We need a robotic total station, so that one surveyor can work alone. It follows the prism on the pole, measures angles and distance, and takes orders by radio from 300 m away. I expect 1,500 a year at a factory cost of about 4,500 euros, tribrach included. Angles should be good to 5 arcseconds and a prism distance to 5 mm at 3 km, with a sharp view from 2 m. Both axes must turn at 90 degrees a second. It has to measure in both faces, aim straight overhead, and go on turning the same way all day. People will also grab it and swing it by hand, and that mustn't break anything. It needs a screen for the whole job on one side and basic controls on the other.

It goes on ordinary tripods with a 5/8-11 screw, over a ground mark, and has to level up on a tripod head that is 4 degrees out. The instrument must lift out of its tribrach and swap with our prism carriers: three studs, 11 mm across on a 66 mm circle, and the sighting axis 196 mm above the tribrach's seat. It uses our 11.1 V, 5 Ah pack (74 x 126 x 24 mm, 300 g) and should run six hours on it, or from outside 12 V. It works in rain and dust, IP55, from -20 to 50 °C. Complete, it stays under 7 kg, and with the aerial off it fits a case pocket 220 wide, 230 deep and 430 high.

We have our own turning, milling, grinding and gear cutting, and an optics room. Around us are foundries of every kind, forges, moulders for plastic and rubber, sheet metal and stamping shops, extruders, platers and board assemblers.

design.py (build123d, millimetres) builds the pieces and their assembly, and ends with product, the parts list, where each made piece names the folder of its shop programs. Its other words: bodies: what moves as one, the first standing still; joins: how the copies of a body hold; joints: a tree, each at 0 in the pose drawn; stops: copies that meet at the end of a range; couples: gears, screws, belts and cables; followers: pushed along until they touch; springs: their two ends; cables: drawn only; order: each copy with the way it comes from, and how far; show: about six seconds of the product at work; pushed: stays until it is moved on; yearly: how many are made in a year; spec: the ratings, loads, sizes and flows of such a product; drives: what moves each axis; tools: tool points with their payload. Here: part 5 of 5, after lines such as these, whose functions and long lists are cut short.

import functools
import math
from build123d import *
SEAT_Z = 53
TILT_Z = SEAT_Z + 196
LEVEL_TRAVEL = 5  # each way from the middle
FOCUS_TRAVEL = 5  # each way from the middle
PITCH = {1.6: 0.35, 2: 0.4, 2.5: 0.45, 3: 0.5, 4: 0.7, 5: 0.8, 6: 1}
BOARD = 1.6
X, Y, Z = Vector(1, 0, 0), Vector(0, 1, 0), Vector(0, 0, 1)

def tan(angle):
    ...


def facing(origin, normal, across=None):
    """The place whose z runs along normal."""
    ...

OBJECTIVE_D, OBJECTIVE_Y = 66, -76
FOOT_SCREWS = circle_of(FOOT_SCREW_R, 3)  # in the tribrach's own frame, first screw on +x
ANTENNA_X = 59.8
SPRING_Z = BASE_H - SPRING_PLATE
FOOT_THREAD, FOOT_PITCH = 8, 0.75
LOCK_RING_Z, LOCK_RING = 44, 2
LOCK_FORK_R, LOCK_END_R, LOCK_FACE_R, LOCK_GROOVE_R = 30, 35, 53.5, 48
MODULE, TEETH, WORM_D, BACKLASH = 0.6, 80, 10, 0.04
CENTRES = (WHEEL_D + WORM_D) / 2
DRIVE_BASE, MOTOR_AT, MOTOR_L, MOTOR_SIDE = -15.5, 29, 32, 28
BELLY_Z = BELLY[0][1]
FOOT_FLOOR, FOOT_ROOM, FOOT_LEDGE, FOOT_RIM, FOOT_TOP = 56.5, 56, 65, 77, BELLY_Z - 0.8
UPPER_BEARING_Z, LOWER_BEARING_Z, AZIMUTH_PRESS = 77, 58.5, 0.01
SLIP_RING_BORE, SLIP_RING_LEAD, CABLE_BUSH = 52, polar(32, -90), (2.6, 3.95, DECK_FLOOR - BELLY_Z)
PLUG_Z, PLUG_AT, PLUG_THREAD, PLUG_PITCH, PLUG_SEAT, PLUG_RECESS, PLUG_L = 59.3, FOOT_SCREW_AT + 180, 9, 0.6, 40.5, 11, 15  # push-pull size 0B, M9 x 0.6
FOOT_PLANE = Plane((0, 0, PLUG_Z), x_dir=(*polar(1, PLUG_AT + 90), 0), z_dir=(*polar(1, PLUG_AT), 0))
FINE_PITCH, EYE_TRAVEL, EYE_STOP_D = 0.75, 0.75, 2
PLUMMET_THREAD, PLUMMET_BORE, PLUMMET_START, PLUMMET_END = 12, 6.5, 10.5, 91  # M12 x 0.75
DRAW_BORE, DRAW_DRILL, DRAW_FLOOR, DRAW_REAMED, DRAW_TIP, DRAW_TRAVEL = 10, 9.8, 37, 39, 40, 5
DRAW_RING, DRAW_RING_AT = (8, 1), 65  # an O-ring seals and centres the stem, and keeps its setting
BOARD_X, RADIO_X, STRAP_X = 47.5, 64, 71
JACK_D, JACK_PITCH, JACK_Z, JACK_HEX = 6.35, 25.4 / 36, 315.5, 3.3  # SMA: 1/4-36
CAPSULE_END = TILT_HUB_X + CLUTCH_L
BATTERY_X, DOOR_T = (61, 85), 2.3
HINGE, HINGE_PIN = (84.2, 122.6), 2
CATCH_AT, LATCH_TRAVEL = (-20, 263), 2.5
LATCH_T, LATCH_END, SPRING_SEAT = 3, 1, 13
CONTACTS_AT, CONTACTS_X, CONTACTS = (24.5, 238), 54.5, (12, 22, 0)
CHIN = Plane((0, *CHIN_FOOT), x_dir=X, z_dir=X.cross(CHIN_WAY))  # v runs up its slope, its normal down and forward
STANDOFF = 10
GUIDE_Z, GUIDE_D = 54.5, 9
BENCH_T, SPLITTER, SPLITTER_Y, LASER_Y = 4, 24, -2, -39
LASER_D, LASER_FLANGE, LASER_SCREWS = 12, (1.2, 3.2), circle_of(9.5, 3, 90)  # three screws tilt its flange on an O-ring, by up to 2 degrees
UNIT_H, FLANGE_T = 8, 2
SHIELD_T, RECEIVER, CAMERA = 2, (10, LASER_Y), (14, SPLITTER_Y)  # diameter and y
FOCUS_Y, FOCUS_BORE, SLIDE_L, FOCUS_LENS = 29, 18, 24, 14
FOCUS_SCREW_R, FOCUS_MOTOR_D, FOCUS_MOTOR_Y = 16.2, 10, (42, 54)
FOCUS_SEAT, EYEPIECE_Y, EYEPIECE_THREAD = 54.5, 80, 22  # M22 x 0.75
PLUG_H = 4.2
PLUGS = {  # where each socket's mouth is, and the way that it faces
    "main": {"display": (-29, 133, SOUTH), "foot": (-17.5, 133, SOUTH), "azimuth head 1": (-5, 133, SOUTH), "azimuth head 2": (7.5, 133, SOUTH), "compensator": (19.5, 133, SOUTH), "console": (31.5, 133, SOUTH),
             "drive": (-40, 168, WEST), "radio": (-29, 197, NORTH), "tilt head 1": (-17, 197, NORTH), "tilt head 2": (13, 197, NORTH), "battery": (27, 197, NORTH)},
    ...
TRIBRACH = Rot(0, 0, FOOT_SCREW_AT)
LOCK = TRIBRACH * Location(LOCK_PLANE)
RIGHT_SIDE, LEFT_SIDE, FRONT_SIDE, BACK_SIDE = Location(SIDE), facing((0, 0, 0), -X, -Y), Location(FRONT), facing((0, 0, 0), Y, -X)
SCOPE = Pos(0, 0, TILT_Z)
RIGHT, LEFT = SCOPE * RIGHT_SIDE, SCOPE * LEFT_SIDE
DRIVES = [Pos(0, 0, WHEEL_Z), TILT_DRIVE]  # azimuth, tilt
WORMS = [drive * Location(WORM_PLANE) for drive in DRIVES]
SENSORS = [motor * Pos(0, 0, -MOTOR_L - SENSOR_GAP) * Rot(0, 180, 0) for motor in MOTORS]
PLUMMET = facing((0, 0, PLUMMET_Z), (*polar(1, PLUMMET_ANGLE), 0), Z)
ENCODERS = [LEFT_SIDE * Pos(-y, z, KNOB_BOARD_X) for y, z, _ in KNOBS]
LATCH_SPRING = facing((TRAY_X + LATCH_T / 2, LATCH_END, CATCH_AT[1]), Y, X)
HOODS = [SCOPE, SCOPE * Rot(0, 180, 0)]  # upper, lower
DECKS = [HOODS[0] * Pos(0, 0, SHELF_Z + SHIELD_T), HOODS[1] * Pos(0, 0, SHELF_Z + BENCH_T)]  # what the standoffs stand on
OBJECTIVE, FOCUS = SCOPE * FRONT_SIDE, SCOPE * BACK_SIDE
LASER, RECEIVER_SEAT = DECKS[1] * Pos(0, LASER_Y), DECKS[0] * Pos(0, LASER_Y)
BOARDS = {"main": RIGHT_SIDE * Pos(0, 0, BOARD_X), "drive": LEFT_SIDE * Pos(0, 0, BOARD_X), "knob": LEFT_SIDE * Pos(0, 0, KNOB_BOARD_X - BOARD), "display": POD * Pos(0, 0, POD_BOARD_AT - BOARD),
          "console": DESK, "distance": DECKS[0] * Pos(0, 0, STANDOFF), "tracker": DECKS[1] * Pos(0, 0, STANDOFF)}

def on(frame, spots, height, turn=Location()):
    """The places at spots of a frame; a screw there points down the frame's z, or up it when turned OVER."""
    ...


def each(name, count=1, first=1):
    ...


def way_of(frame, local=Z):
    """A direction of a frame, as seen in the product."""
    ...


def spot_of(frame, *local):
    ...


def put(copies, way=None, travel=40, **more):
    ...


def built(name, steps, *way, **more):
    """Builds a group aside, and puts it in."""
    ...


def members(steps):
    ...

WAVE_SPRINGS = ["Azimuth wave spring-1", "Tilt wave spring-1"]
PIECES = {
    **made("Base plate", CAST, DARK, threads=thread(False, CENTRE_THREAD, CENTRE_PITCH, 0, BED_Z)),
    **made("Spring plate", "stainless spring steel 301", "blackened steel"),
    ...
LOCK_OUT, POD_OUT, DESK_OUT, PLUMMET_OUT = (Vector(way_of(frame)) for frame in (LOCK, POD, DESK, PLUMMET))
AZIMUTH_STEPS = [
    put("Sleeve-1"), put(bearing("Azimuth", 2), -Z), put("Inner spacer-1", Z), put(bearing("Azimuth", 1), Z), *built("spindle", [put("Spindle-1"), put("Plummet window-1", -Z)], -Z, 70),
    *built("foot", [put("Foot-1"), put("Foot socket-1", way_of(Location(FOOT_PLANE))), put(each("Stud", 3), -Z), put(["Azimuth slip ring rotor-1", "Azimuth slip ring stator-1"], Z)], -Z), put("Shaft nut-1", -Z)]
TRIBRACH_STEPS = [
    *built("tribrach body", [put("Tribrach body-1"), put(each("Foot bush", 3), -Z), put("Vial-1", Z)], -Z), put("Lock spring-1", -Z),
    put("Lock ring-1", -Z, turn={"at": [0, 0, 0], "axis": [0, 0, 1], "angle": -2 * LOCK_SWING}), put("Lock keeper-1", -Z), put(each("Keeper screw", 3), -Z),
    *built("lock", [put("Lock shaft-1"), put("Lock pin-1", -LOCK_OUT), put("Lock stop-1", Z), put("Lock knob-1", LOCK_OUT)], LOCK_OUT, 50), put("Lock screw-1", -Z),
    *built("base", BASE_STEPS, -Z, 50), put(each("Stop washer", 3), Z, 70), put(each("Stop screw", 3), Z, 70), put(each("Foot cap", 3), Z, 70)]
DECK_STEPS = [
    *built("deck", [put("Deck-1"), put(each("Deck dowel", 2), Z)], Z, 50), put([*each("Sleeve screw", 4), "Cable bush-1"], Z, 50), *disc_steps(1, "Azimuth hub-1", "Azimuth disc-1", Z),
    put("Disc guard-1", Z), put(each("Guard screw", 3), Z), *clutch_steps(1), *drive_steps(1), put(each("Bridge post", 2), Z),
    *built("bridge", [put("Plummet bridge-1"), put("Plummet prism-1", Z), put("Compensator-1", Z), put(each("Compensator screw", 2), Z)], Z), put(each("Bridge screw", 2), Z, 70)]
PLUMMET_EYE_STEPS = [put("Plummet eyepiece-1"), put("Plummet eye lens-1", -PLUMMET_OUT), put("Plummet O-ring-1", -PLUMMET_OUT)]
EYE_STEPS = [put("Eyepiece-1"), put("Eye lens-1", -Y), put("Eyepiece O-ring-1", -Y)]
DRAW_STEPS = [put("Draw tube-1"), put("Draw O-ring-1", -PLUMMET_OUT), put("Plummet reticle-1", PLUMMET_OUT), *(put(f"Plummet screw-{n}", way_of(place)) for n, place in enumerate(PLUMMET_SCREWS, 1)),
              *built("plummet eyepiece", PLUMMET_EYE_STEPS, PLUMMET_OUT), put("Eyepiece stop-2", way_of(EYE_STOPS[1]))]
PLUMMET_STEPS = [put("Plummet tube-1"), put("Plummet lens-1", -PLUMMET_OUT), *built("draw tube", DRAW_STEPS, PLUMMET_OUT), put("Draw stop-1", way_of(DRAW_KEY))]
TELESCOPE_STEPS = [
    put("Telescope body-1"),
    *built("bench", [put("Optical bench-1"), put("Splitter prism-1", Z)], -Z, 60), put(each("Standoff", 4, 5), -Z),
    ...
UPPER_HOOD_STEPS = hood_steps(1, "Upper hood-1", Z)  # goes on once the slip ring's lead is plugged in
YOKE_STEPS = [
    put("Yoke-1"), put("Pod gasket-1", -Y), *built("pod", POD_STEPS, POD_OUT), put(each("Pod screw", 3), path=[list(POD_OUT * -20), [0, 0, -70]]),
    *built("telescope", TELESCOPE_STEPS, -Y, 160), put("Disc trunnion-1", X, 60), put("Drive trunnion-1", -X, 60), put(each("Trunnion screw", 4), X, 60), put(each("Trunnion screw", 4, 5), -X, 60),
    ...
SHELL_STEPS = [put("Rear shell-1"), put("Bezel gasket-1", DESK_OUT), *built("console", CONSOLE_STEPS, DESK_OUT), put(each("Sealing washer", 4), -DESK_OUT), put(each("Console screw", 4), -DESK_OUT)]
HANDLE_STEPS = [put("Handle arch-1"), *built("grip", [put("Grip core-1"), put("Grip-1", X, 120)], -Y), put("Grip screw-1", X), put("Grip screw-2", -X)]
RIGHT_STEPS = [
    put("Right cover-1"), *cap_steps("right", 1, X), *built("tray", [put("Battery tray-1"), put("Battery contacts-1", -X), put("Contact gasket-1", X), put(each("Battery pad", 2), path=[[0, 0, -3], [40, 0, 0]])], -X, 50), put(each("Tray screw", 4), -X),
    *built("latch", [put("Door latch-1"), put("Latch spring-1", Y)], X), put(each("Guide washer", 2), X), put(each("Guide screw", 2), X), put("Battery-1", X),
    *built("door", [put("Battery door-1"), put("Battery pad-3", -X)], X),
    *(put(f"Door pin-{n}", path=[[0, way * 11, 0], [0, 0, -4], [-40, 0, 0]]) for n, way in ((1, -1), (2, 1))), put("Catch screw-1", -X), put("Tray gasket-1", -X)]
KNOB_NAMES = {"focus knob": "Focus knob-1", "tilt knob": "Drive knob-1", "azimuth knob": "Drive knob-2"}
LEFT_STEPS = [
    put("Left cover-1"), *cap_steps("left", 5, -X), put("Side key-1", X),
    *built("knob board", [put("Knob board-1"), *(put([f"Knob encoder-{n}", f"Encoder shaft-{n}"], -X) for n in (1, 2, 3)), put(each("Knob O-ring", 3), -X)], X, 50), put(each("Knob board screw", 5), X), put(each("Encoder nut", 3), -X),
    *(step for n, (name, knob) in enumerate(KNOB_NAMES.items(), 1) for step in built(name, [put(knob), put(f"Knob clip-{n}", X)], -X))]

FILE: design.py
ORDER = [
    *AZIMUTH_STEPS, *TRIBRACH_STEPS, *DECK_STEPS, *built("yoke", YOKE_STEPS, Z, 80), put(each("Deck screw", 4), -Z, 90),
    *built("plummet", PLUMMET_STEPS, PLUMMET_OUT, 90),
    *built("handle", HANDLE_STEPS, Y), put(each("Arch screw", 4), Y),
    *built("chin", [put("Console plate-1"), put("Console chin-1", way_of(Location(CHIN), -Z)), put(each("Chin screw", 2), way_of(Location(CHIN)))], Y, 60), put(each("Plate screw", 2), Y, 60),
    put("Duct gasket-1", Y), *built("rear shell", SHELL_STEPS, Y, 60), put(each("Shell screw", 6), Y, 60),
    put("Handle cap-1", Z), put(each("Handle screw", 2), Z),
    *built("right cover", RIGHT_STEPS, X), put(each("Cover screw", 4), X),
    put("Side gasket-1", -X), *built("left cover", LEFT_STEPS, -X), put(each("Cover screw", 4, 5), -X), put("Antenna-1", Z)]


def shaft_stack(n):
    """What is clamped on an axis's shaft."""
    own = (["Azimuth hub-1", "Azimuth disc-1", *each("Azimuth bearing inner", 2)], ["Disc hub-1", "Code disc-1", *each("Axis bearing inner", 2)])[n - 1]
    return own + [f"{name}-{n}" for name in ("Shaft nut", "Clutch hub", "Hub screw", "Worm wheel", "Pressure ring", "Clutch nut")] + [WAVE_SPRINGS[n - 1], *each("Friction disc", 2, 2 * n - 1)]


FOCUS_SLIDER, FOCUS_ROTOR = ["Focus slide-1", "Focus lens-1", "Focus arm-1"], ["Focus screw-1", "Focus stop-1"]
BODIES = {
    "base": ["Base plate-1", "Spring plate-1", "Centre plate-1", "Seat spring-1", *each("Seat pin", 6)],
    **{f"foot screw {n}": [f"{name}-{n}" for name in ("Foot screw", "Foot knob", "Stop washer", "Stop screw")] for n in (1, 2, 3)},
    "tribrach": ["Tribrach body-1", "Vial-1", "Lock spring-1", "Lock keeper-1", "Lock screw-1", "Foot-1", "Foot socket-1", "Spindle-1", "Plummet window-1", "Inner spacer-1", "Azimuth slip ring stator-1", *shaft_stack(1),
                 *(copy for name in ("Foot bush", "Foot cap", "Keeper screw", "Stud") for copy in each(name, 3))],
    "lock shaft": ["Lock shaft-1", "Lock pin-1", "Lock stop-1", "Lock knob-1"], "lock ring": ["Lock ring-1"],
    **{f"{axis} worm": [f"{name}-{n}" for name in ("Worm", "Worm screw", "Worm nut", "Stepper shaft", "Motor magnet")] + each("Worm bearing inner", 2, 2 * n - 1) for n, axis in ((1, "azimuth"), (2, "tilt"))},
    "telescope": [copy for copy in members(TELESCOPE_STEPS + UPPER_HOOD_STEPS) if copy not in FOCUS_SLIDER + FOCUS_ROTOR + members(EYE_STEPS)] + ["Disc trunnion-1", "Drive trunnion-1", "Tilt slip ring rotor-1", *each("Trunnion screw", 8), *shaft_stack(2)],
    "focus slide": FOCUS_SLIDER, "focus screw": FOCUS_ROTOR, "eyepiece": members(EYE_STEPS), "plummet eyepiece": members(PLUMMET_EYE_STEPS),
    "draw tube": [copy for copy in members(DRAW_STEPS) if copy not in members(PLUMMET_EYE_STEPS)],
    **{name: [knob, f"Encoder shaft-{n}", f"Knob clip-{n}"] for n, (name, knob) in enumerate(KNOB_NAMES.items(), 1)},
    "door": ["Battery door-1", "Catch screw-1", "Battery pad-3"], "latch": ["Door latch-1"], "battery": ["Battery-1"]}
BODIES["alidade"] = [copy for copy in members(ORDER) if all(copy not in body for body in BODIES.values())]
JOINS = {
    "press": [*zip(each("Foot knob", 3), each("Foot screw", 3)), *((copy, "Tribrach body-1") for copy in each("Foot bush", 3)), *((copy, "Lock shaft-1") for copy in ("Lock pin-1", "Lock stop-1", "Lock knob-1")),
              *((copy, "Deck-1") for copy in each("Deck dowel", 2)), *((copy, "Battery tray-1") for copy in each("Door pin", 2)), ("Focus arm-1", "Focus slide-1"),
              *zip(KNOB_NAMES.values(), each("Encoder shaft", 3)), *((f"Worm bearing outer-{n}", f"Worm bracket-{(n + 1) // 2}") for n in (1, 2, 3, 4)),
              *((copy, "Sleeve-1") for copy in each("Azimuth bearing outer", 2)), ("Axis bearing outer-2", "Bearing housing-1"), ("Lip seal-1", "Spring housing-1"), ("Lip seal-2", "Bearing housing-1")],
    # Screws and nuts in metal get a locking sealant, and the faces of deck, foot, objective cell, focus tube and antenna jack a flange sealant; neither is listed as a join
    "glue": [*((f"{end} {side} cap-1", f"{side.title()} cover-1") for end in ("Upper", "Lower") for side in ("left", "right")), ("Side key-1", "Left cover-1"),
             ("Tray gasket-1", "Battery tray-1"), ("Plummet gasket-1", "Front pod-1"), *((copy, "Yoke-1") for copy in ("Duct gasket-1", *each("Cable clip", 2))),
             *((copy, "Tribrach body-1") for copy in each("Foot cap", 3)), ("Plummet window-1", "Spindle-1"), ("Objective lens-1", "Objective cell-1"),
             ("Vial-1", "Tribrach body-1"), ("Cable bush-1", "Deck-1"), ("Azimuth slip ring rotor-1", "Deck-1"), ("Azimuth slip ring stator-1", "Foot-1"), ("Tilt slip ring rotor-1", "Drive trunnion-1"),
             *((copy, "Base plate-1") for copy in each("Seat pin", 6)), *zip(each("Battery pad", 3), ("Battery tray-1", "Battery tray-1", "Battery door-1")), ("Contact gasket-1", "Battery contacts-1"),
             ("Azimuth disc-1", "Azimuth hub-1"), ("Code disc-1", "Disc hub-1"), *zip(each("Motor magnet", 2), each("Stepper shaft", 2)), *zip(each("Sight lens", 2), each("Sight", 2)),
             ("Plummet prism-1", "Plummet bridge-1"), ("Plummet lens-1", "Plummet tube-1"), ("Plummet eye lens-1", "Plummet eyepiece-1"), ("Beam mirror-1", "Objective lens-1"),
             ("Splitter prism-1", "Optical bench-1"), ("Camera-1", "Shield plate-1"), ("Guide light-1", "Lower hood-1"),
             ("Focus lens-1", "Focus slide-1"), ("Focus motor-1", "Focus tube-1"), ("Eye lens-1", "Eyepiece-1"),
             ("Pod window-1", "Front pod-1"), ("Touchscreen-1", "Console bezel-1"), ("Battery contacts-1", "Battery tray-1")],
    "solder": [*((copy, "Knob board-1") for copy in each("Knob encoder", 3)), ("Computer-1", "Console board-1"), ("Pod display-1", "Display board-1")],
    "clamp": [*zip(each("Knob clip", 3), KNOB_NAMES.values())],
    "overmould": [("Grip-1", "Grip core-1")]}


def joint(name, kind, parent, child, frame, **more):
    """A joint along the z of a frame."""
    return {"name": name, "type": kind, "on": parent, "moves": child, "at": spot_of(frame, 0, 0, 0), "axis": way_of(frame), **more}


DOOR_SWING, LOCK_RANGE = 99, [-202, 22]  # the lock's crank stops past centre at both ends
EYE_RANGE = [way * 360 * EYE_TRAVEL / FINE_PITCH for way in (-1, 1)]


FIBRE_BEND = 15  # the least radius of a glass fibre


def lead(body, d, *corners, finish="grey rubber", bend=None):
    """A cable through corners, bent to the radius bend, or to 3.2 diameters."""
    points = [Vector(corner) for corner in corners]
    ways = [(b - a).normalized() for a, b in zip(points, points[1:])]
    through = [(points[0], ways[0])]
    for point, come, go in zip(points[1:], ways, ways[1:]):
        reach = (bend or 3.2 * d) * tan(come.get_angle(go) / 2)
        through += [(point - come * reach, come), (point + go * reach, go)]
    through.append((points[-1], ways[-1]))
    return {"d": d, "finish": finish, "through": [[body, [round(v, 2) for v in point], [round(v, 4) for v in way]] for point, way in through]}


def socket(board, name, run, frame=None):
    """A socket's mouth, and the corner that lies run in front of it."""
    u, v, way = PLUGS[board][name]
    mouth = Vector(u, v, BOARD + PLUG_H if way.Z > 0 else -PLUG_H if way.Z < 0 else BOARD + PLUG_H / 2)
    return [spot_of(frame or BOARDS[board], *point) for point in (mouth, mouth + way * run)]


def plug(*where):
    return socket(*where)[::-1]


def in_scope(*points):
    return [spot_of(SCOPE, *point) for point in points]


def battery_lead(side, colour):
    """Hangs in a loop behind the main board, so that the right cover can be held aside."""
    down, up, turn, run = 56.8 + 1.3 * side, 46.4 - 1.3 * side, 160 - 1.3 * side, 10 - 1.4 * side
    corners = [(down, CONTACTS_AT[0], CONTACTS_AT[1] - CONTACTS[1] / 2 - 1.5), (down, CONTACTS_AT[0], 216), (down, 43, 216), (down, 43, turn), (up, 43, turn), (up, 43, 197 + run)]
    return lead("alidade", 1.2, *corners, *(Vector(corner) + Y * 2 * side for corner in plug("main", "battery", run)), finish=colour + " rubber")


CABLES = [
    lead("tribrach", 1.2, *(FOOT_PLANE.from_local_coords(point) for point in ((0, 0, PLUG_SEAT - PLUG_L), (0, 0, 21.2), (14, 0, 23), (14, FOOT_LEDGE - PLUG_Z, 23)))),
    lead("alidade", 1.5, (*SLIP_RING_LEAD, BELLY_Z), (*SLIP_RING_LEAD, 80), (0, -47, 80), (0, -47, 97), (58, -36, 97), (59, -16, 114), *plug("main", "foot", 9)),
    *(battery_lead(side, colour) for side, colour in ((-1, "red"), (0, "white"), (1, "black"))),
    lead("alidade", 2.4, *socket("main", "drive", 8.5), (51.2, -48.5, 140.5), (-40, -48.5, 140.5), (-64, -48.5, 140.5), *plug("drive", "main", 10.7)),
    lead("alidade", 1.2, *socket("main", "azimuth head 1", 12), (54, -2, 100), (54, -2, 87.5), (47.5, -2, 87.5)),
    lead("alidade", 1.2, *socket("main", "azimuth head 2", 6.5), (20, 22, 127.5), (-25, 30, 130.5), (-56, 8, 130.5), (-56, 0, 87.5), (-47.5, 0, 87.5)),
    lead("alidade", 1.2, *socket("main", "compensator", 4.2), (34, 10, 128.8), (24, 0, 133), (14, 0, 133)),
    lead("alidade", 2, *socket("main", "display", 6.6), (24, -38, 126.4), *plug("display", "main", 18)),
    lead("alidade", 2, *socket("main", "console", 6.6), (10, 38, 126.4), (10, 44, 108), *plug("console", "main", 12)),
    lead("alidade", 1.2, *socket("main", "tilt head 1", 4), (45.3, -33, 214), (45.3, -33, 282), (55, -18, 290), (55, -12, 293), (55, -5.5, 293)),
    lead("alidade", 1.2, *socket("main", "tilt head 2", 3), (54, 13, 206), (54, 5.5, 206)),
    lead("alidade", 1.2, *socket("main", "radio", 4), (45.3, -35.4, 214), (45.3, -35.4, 279), (58, -37, 281), (67.3, -14, 281), (67.3, -14, 289)),
    lead("alidade", 1.1, (RADIO_X, 0, 301), (ANTENNA_X, 0, 301), (ANTENNA_X, 0, JACK_Z - 6.5), finish="black rubber"),

    lead("alidade", 1.6, spot_of(DRIVES[0], 56, CENTRES, MOTOR_SIDE / 2), (56, CENTRES + 1, 122), (30, 47, 123), (-60, 47, 123), (-62, 28, 126), *plug("drive", "azimuth motor", 8.7)),
    lead("alidade", 1.2, *socket("sensor", "drive", 5, SENSORS[0]), (48, 50, 119.5), (-66, 50, 119.5), (-66, 14, 124), *plug("drive", "azimuth sensor", 12.7)),
    lead("alidade", 1.6, spot_of(DRIVES[1], 56, CENTRES + MOTOR_SIDE / 2, 0), spot_of(DRIVES[1], 56, CENTRES + MOTOR_SIDE / 2 + 8, 0), *plug("drive", "tilt motor", 7.2)),
    lead("alidade", 1.2, *socket("sensor", "drive", 5, SENSORS[1]), (-80, 24, 164), *plug("drive", "tilt sensor", 12)),
    lead("alidade", 2, *socket("knob", "drive", 6.6), (-65, -14, 160), *plug("drive", "knobs", 12)),
    lead("alidade", 1.6, spot_of(DRIVES[1], 0, 3.9, 13), spot_of(DRIVES[1], 0, 54, 13), *plug("drive", "telescope", 9)),
    lead("telescope", 1.6, *in_scope((19 - CAPSULE_END, 0, 0), (-17.5, 0, 0), (-17.5, 31, 0)), *plug("distance", "slip ring", 8)),
    lead("telescope", 1.6, *socket("distance", "tracker", 8), *plug("tracker", "distance", 8)),
    lead("telescope", 1, *in_scope((0, 43.2, -FOCUS_SCREW_R - FOCUS_MOTOR_D / 2)), *plug("tracker", "focus", 5.2)),
    lead("telescope", 1, spot_of(HOODS[1], 0, -46, GUIDE_Z), spot_of(HOODS[1], 0, -38, GUIDE_Z), *plug("tracker", "guide light", GUIDE_Z - 42.8)),
    lead("telescope", 1.2, spot_of(LASER, 0, 0, UNIT_H), *plug("tracker", "laser", 14)),
    lead("telescope", 1.2, spot_of(RECEIVER_SEAT, 0, 0, UNIT_H), spot_of(RECEIVER_SEAT, 0, 0, STANDOFF + BOARD + PLUG_H / 2), *plug("distance", "receiver", 5)),
    lead("telescope", 1.2, spot_of(DECKS[0], 0, CAMERA[1] - CAMERA[0] / 2, 4), spot_of(DECKS[0], -5, -30, 4), *plug("distance", "camera", 5)),
    lead("telescope", 1.1, *socket("distance", "carrier", 4), *in_scope((-24, -37, 44.8), (-24, LASER_Y, -20.5), (-LASER_D / 2, LASER_Y, -20.5)), finish="black rubber"),
    lead("telescope", 1, *in_scope((LASER_D / 2, LASER_Y, -20.5), (25, LASER_Y, -20.5), (25, LASER_Y, 20.5), (RECEIVER[0] / 2, LASER_Y, 20.5)), finish="orange rubber", bend=FIBRE_BEND)]  # the reference fibre

product = {
    "name": "Robotic total station",
    "yearly": 1500,
    "pieces": PIECES,
    "bodies": BODIES,
    "joins": [[one, other, kind] for kind, pairs in JOINS.items() for one, other in pairs],
    "joints": [
        joint("level", "slide", "base", "tribrach", Pos(0, 0, SEAT_Z), range=[-LEVEL_TRAVEL, LEVEL_TRAVEL]),
        *(joint(f"foot screw {n}", "hinge", "base", f"foot screw {n}", place) for n, place in enumerate(on(TRIBRACH, FOOT_SCREWS, SPRING_Z), 1)),
        joint("lock", "hinge", "tribrach", "lock shaft", LOCK * Pos(0, 0, LOCK_GROOVE_R), range=LOCK_RANGE),
        joint("lock ring", "hinge", "tribrach", "lock ring", Pos(0, 0, LOCK_RING_Z)),
        joint("azimuth", "hinge", "tribrach", "alidade", Pos(0, 0, UPPER_BEARING_Z)),
        joint("azimuth worm", "hinge", "alidade", "azimuth worm", WORMS[0]),
        joint("tilt", "hinge", "alidade", "telescope", RIGHT),
        joint("tilt worm", "hinge", "alidade", "tilt worm", WORMS[1]),
        joint("focus", "slide", "telescope", "focus slide", FOCUS * Pos(0, 0, FOCUS_Y), range=[-FOCUS_TRAVEL, FOCUS_TRAVEL]),
        joint("focus screw", "hinge", "telescope", "focus screw", FOCUS * Pos(0, -FOCUS_SCREW_R, FOCUS_MOTOR_Y[0])),
        joint("eyepiece", "screw", "telescope", "eyepiece", FOCUS * Pos(0, 0, EYEPIECE_Y), pitch=FINE_PITCH, range=EYE_RANGE, holds_by=["Eyepiece O-ring-1", "Focus tube-1"]),
        joint("plummet focus", "slide", "alidade", "draw tube", PLUMMET * Pos(0, 0, DRAW_RING_AT), range=[0, DRAW_TRAVEL], holds_by=["Draw O-ring-1", "Plummet tube-1"]),
        joint("plummet eyepiece", "screw", "draw tube", "plummet eyepiece", PLUMMET * Pos(0, 0, PLUMMET_END), pitch=FINE_PITCH, range=EYE_RANGE, holds_by=["Plummet O-ring-1", "Draw tube-1"]),
        *(joint(name, "hinge", "alidade", name, place) for name, place in zip(KNOB_NAMES, ENCODERS)),
        joint("latch", "slide", "alidade", "latch", LATCH_SPRING, range=[0, LATCH_TRAVEL]),
        joint("door", "hinge", "alidade", "door", facing((HINGE[0], 0, HINGE[1]), Y), range=[0, DOOR_SWING], after={"latch": LATCH_TRAVEL}, holds_by=["Door latch-1", "Catch screw-1"]),
        joint("battery", "slide", "alidade", "battery", RIGHT_SIDE * Pos(-3, 190, BATTERY_X[0]), range=[0, 30], after={"latch": LATCH_TRAVEL, "door": DOOR_SWING}, comes_out=True)],
    "stops": [
        {"joint": "level", "at": LEVEL_TRAVEL, "between": ["Foot bush-1", "Stop washer-1"]}, {"joint": "level", "at": -LEVEL_TRAVEL, "between": ["Tribrach body-1", "Foot knob-1"]},
        *({"joint": "lock", "at": end, "between": ["Lock stop-1", "Lock screw-1"]} for end in LOCK_RANGE),
        {"joint": "focus", "at": FOCUS_TRAVEL, "between": ["Focus arm-1", "Focus tube-1"]}, {"joint": "focus", "at": -FOCUS_TRAVEL, "between": ["Focus arm-1", "Focus stop-1"]},
        *({"joint": name.lower(), "at": end, "between": [f"{name}-1", f"Eyepiece stop-{n}"]} for n, name in enumerate(("Eyepiece", "Plummet eyepiece"), 1) for end in EYE_RANGE),
        {"joint": "plummet focus", "at": 0, "between": ["Draw tube-1", "Plummet tube-1"]}, {"joint": "plummet focus", "at": DRAW_TRAVEL, "between": ["Draw tube-1", "Draw stop-1"]},
        {"joint": "latch", "at": 0, "between": ["Door latch-1", "Battery tray-1"]}, {"joint": "latch", "at": LATCH_TRAVEL, "between": ["Door latch-1", "Battery tray-1"]},
        {"joint": "door", "at": DOOR_SWING, "between": ["Battery door-1", "Battery tray-1"]}],
    "couples": [
        *({"follows": f"foot screw {n}", "drive": "level", "ratio": -360 / FOOT_PITCH, "between": [f"Foot screw-{n}", f"Foot bush-{n}"]} for n in (1, 2, 3)),
        {"follows": "azimuth worm", "drive": "azimuth", "ratio": -TEETH, "between": ["Worm-1", "Worm wheel-1"]},
        {"follows": "tilt worm", "drive": "tilt", "ratio": -TEETH, "between": ["Worm-2", "Worm wheel-2"]},
        {"follows": "focus screw", "drive": "focus", "ratio": -360 / PITCH[3], "between": ["Focus screw-1", "Focus arm-1"]}],
    "followers": [{"joint": "lock ring", "between": ["Lock ring-1", "Lock pin-1"], "pushed": True}],
    "springs": [{"copy": "Latch spring-1", "from": ["latch", spot_of(LATCH_SPRING, 0, 0, 0)], "to": ["alidade", spot_of(LATCH_SPRING, 0, 0, SPRING_SEAT - LATCH_END)]}],
    # Each stepper gives 0.06 N m x 80 x 0.35 = 1.7 N m; the clutches slip first, at 0.5 (50 N) and 0.3 N m (30 N).
    # Worms, focus slide and screw, draw tube, foot screws and their seats, lock ring, lock shaft and stud heads run in instrument grease; each wheel is run in with its worm.
    "drives": [
        {"joint": "azimuth", "by": ["Stepper-1", "Stepper shaft-1"], "rated": 0.4, "peak": 0.5, "speed": 90},
        {"joint": "tilt", "by": ["Stepper-2", "Stepper shaft-2"], "rated": 0.25, "peak": 0.3, "speed": 90},
        {"joint": "focus", "by": ["Focus motor-1", "Focus screw-1"], "rated": 2, "peak": 3, "speed": 5}],
    "tools": [{"on": "Objective cell-1", "at": [0, OBJECTIVE_Y, TILT_Z], "payload_kg": 0}],
    # Rails: 11.1 V from the battery, or 12 V from the foot's socket through the azimuth slip ring; the main board fuses it at 2 A, and switches it on and off at the console's power key.
    # Main and drive board each make their own 5 V (0.7 and 0.8 A) and 3.3 V (0.1 A) from it.
    # Steppers: 0.67 A a phase from four DRV8871 bridges on the drive board (11.1 V), each by its motor cable; their magnet sensors (3.3 V) by the sensor cables.
    # Read heads and compensator (5 V), radio (5 V), pod display and keys (3.3 V), console with its computer (5 V): each by its own cable from the main board.
    # Knob encoders and trigger key (3.3 V): knob board, by its cable to the drive board.
    # Telescope: 5 V, 0.7 A and a serial line through the tilt slip ring to the distance board (receiver, camera), and on to the tracker board (laser, guide light, and a DRV8848 for the focus stepper).
    # Distance meter: a 0.5 ppm TCXO and a synthesiser give the laser its 150 MHz carrier, by a coaxial lead; the echo is mixed down to 10 kHz, where 1 mm is 0.36 degrees.
    # It has no brakes, fan or stop button: the worms lock, the clutches slip, and the bridges limit their current.
    "cables": CABLES,
    "order": ORDER,
    "show": [{"move": {"azimuth": -50, "tilt": -20, "azimuth knob": 180, "tilt knob": 90}, "seconds": 1}, {"move": {"focus": 4, "focus knob": 180}, "seconds": 0.8},
             {"move": {"azimuth": 130, "tilt": -160}, "seconds": 2.2}, {"move": {"azimuth": 0, "tilt": 0, "focus": 0}, "seconds": 2}],
    "spec": {"grams": 6000, "volts": 11.1, "ip": 55, "run_hours": 6, "mates": [["Centre plate-1", "5/8-11"]]},  # instrument 5.0 kg, tribrach 0.7 kg, battery 0.3 kg
}
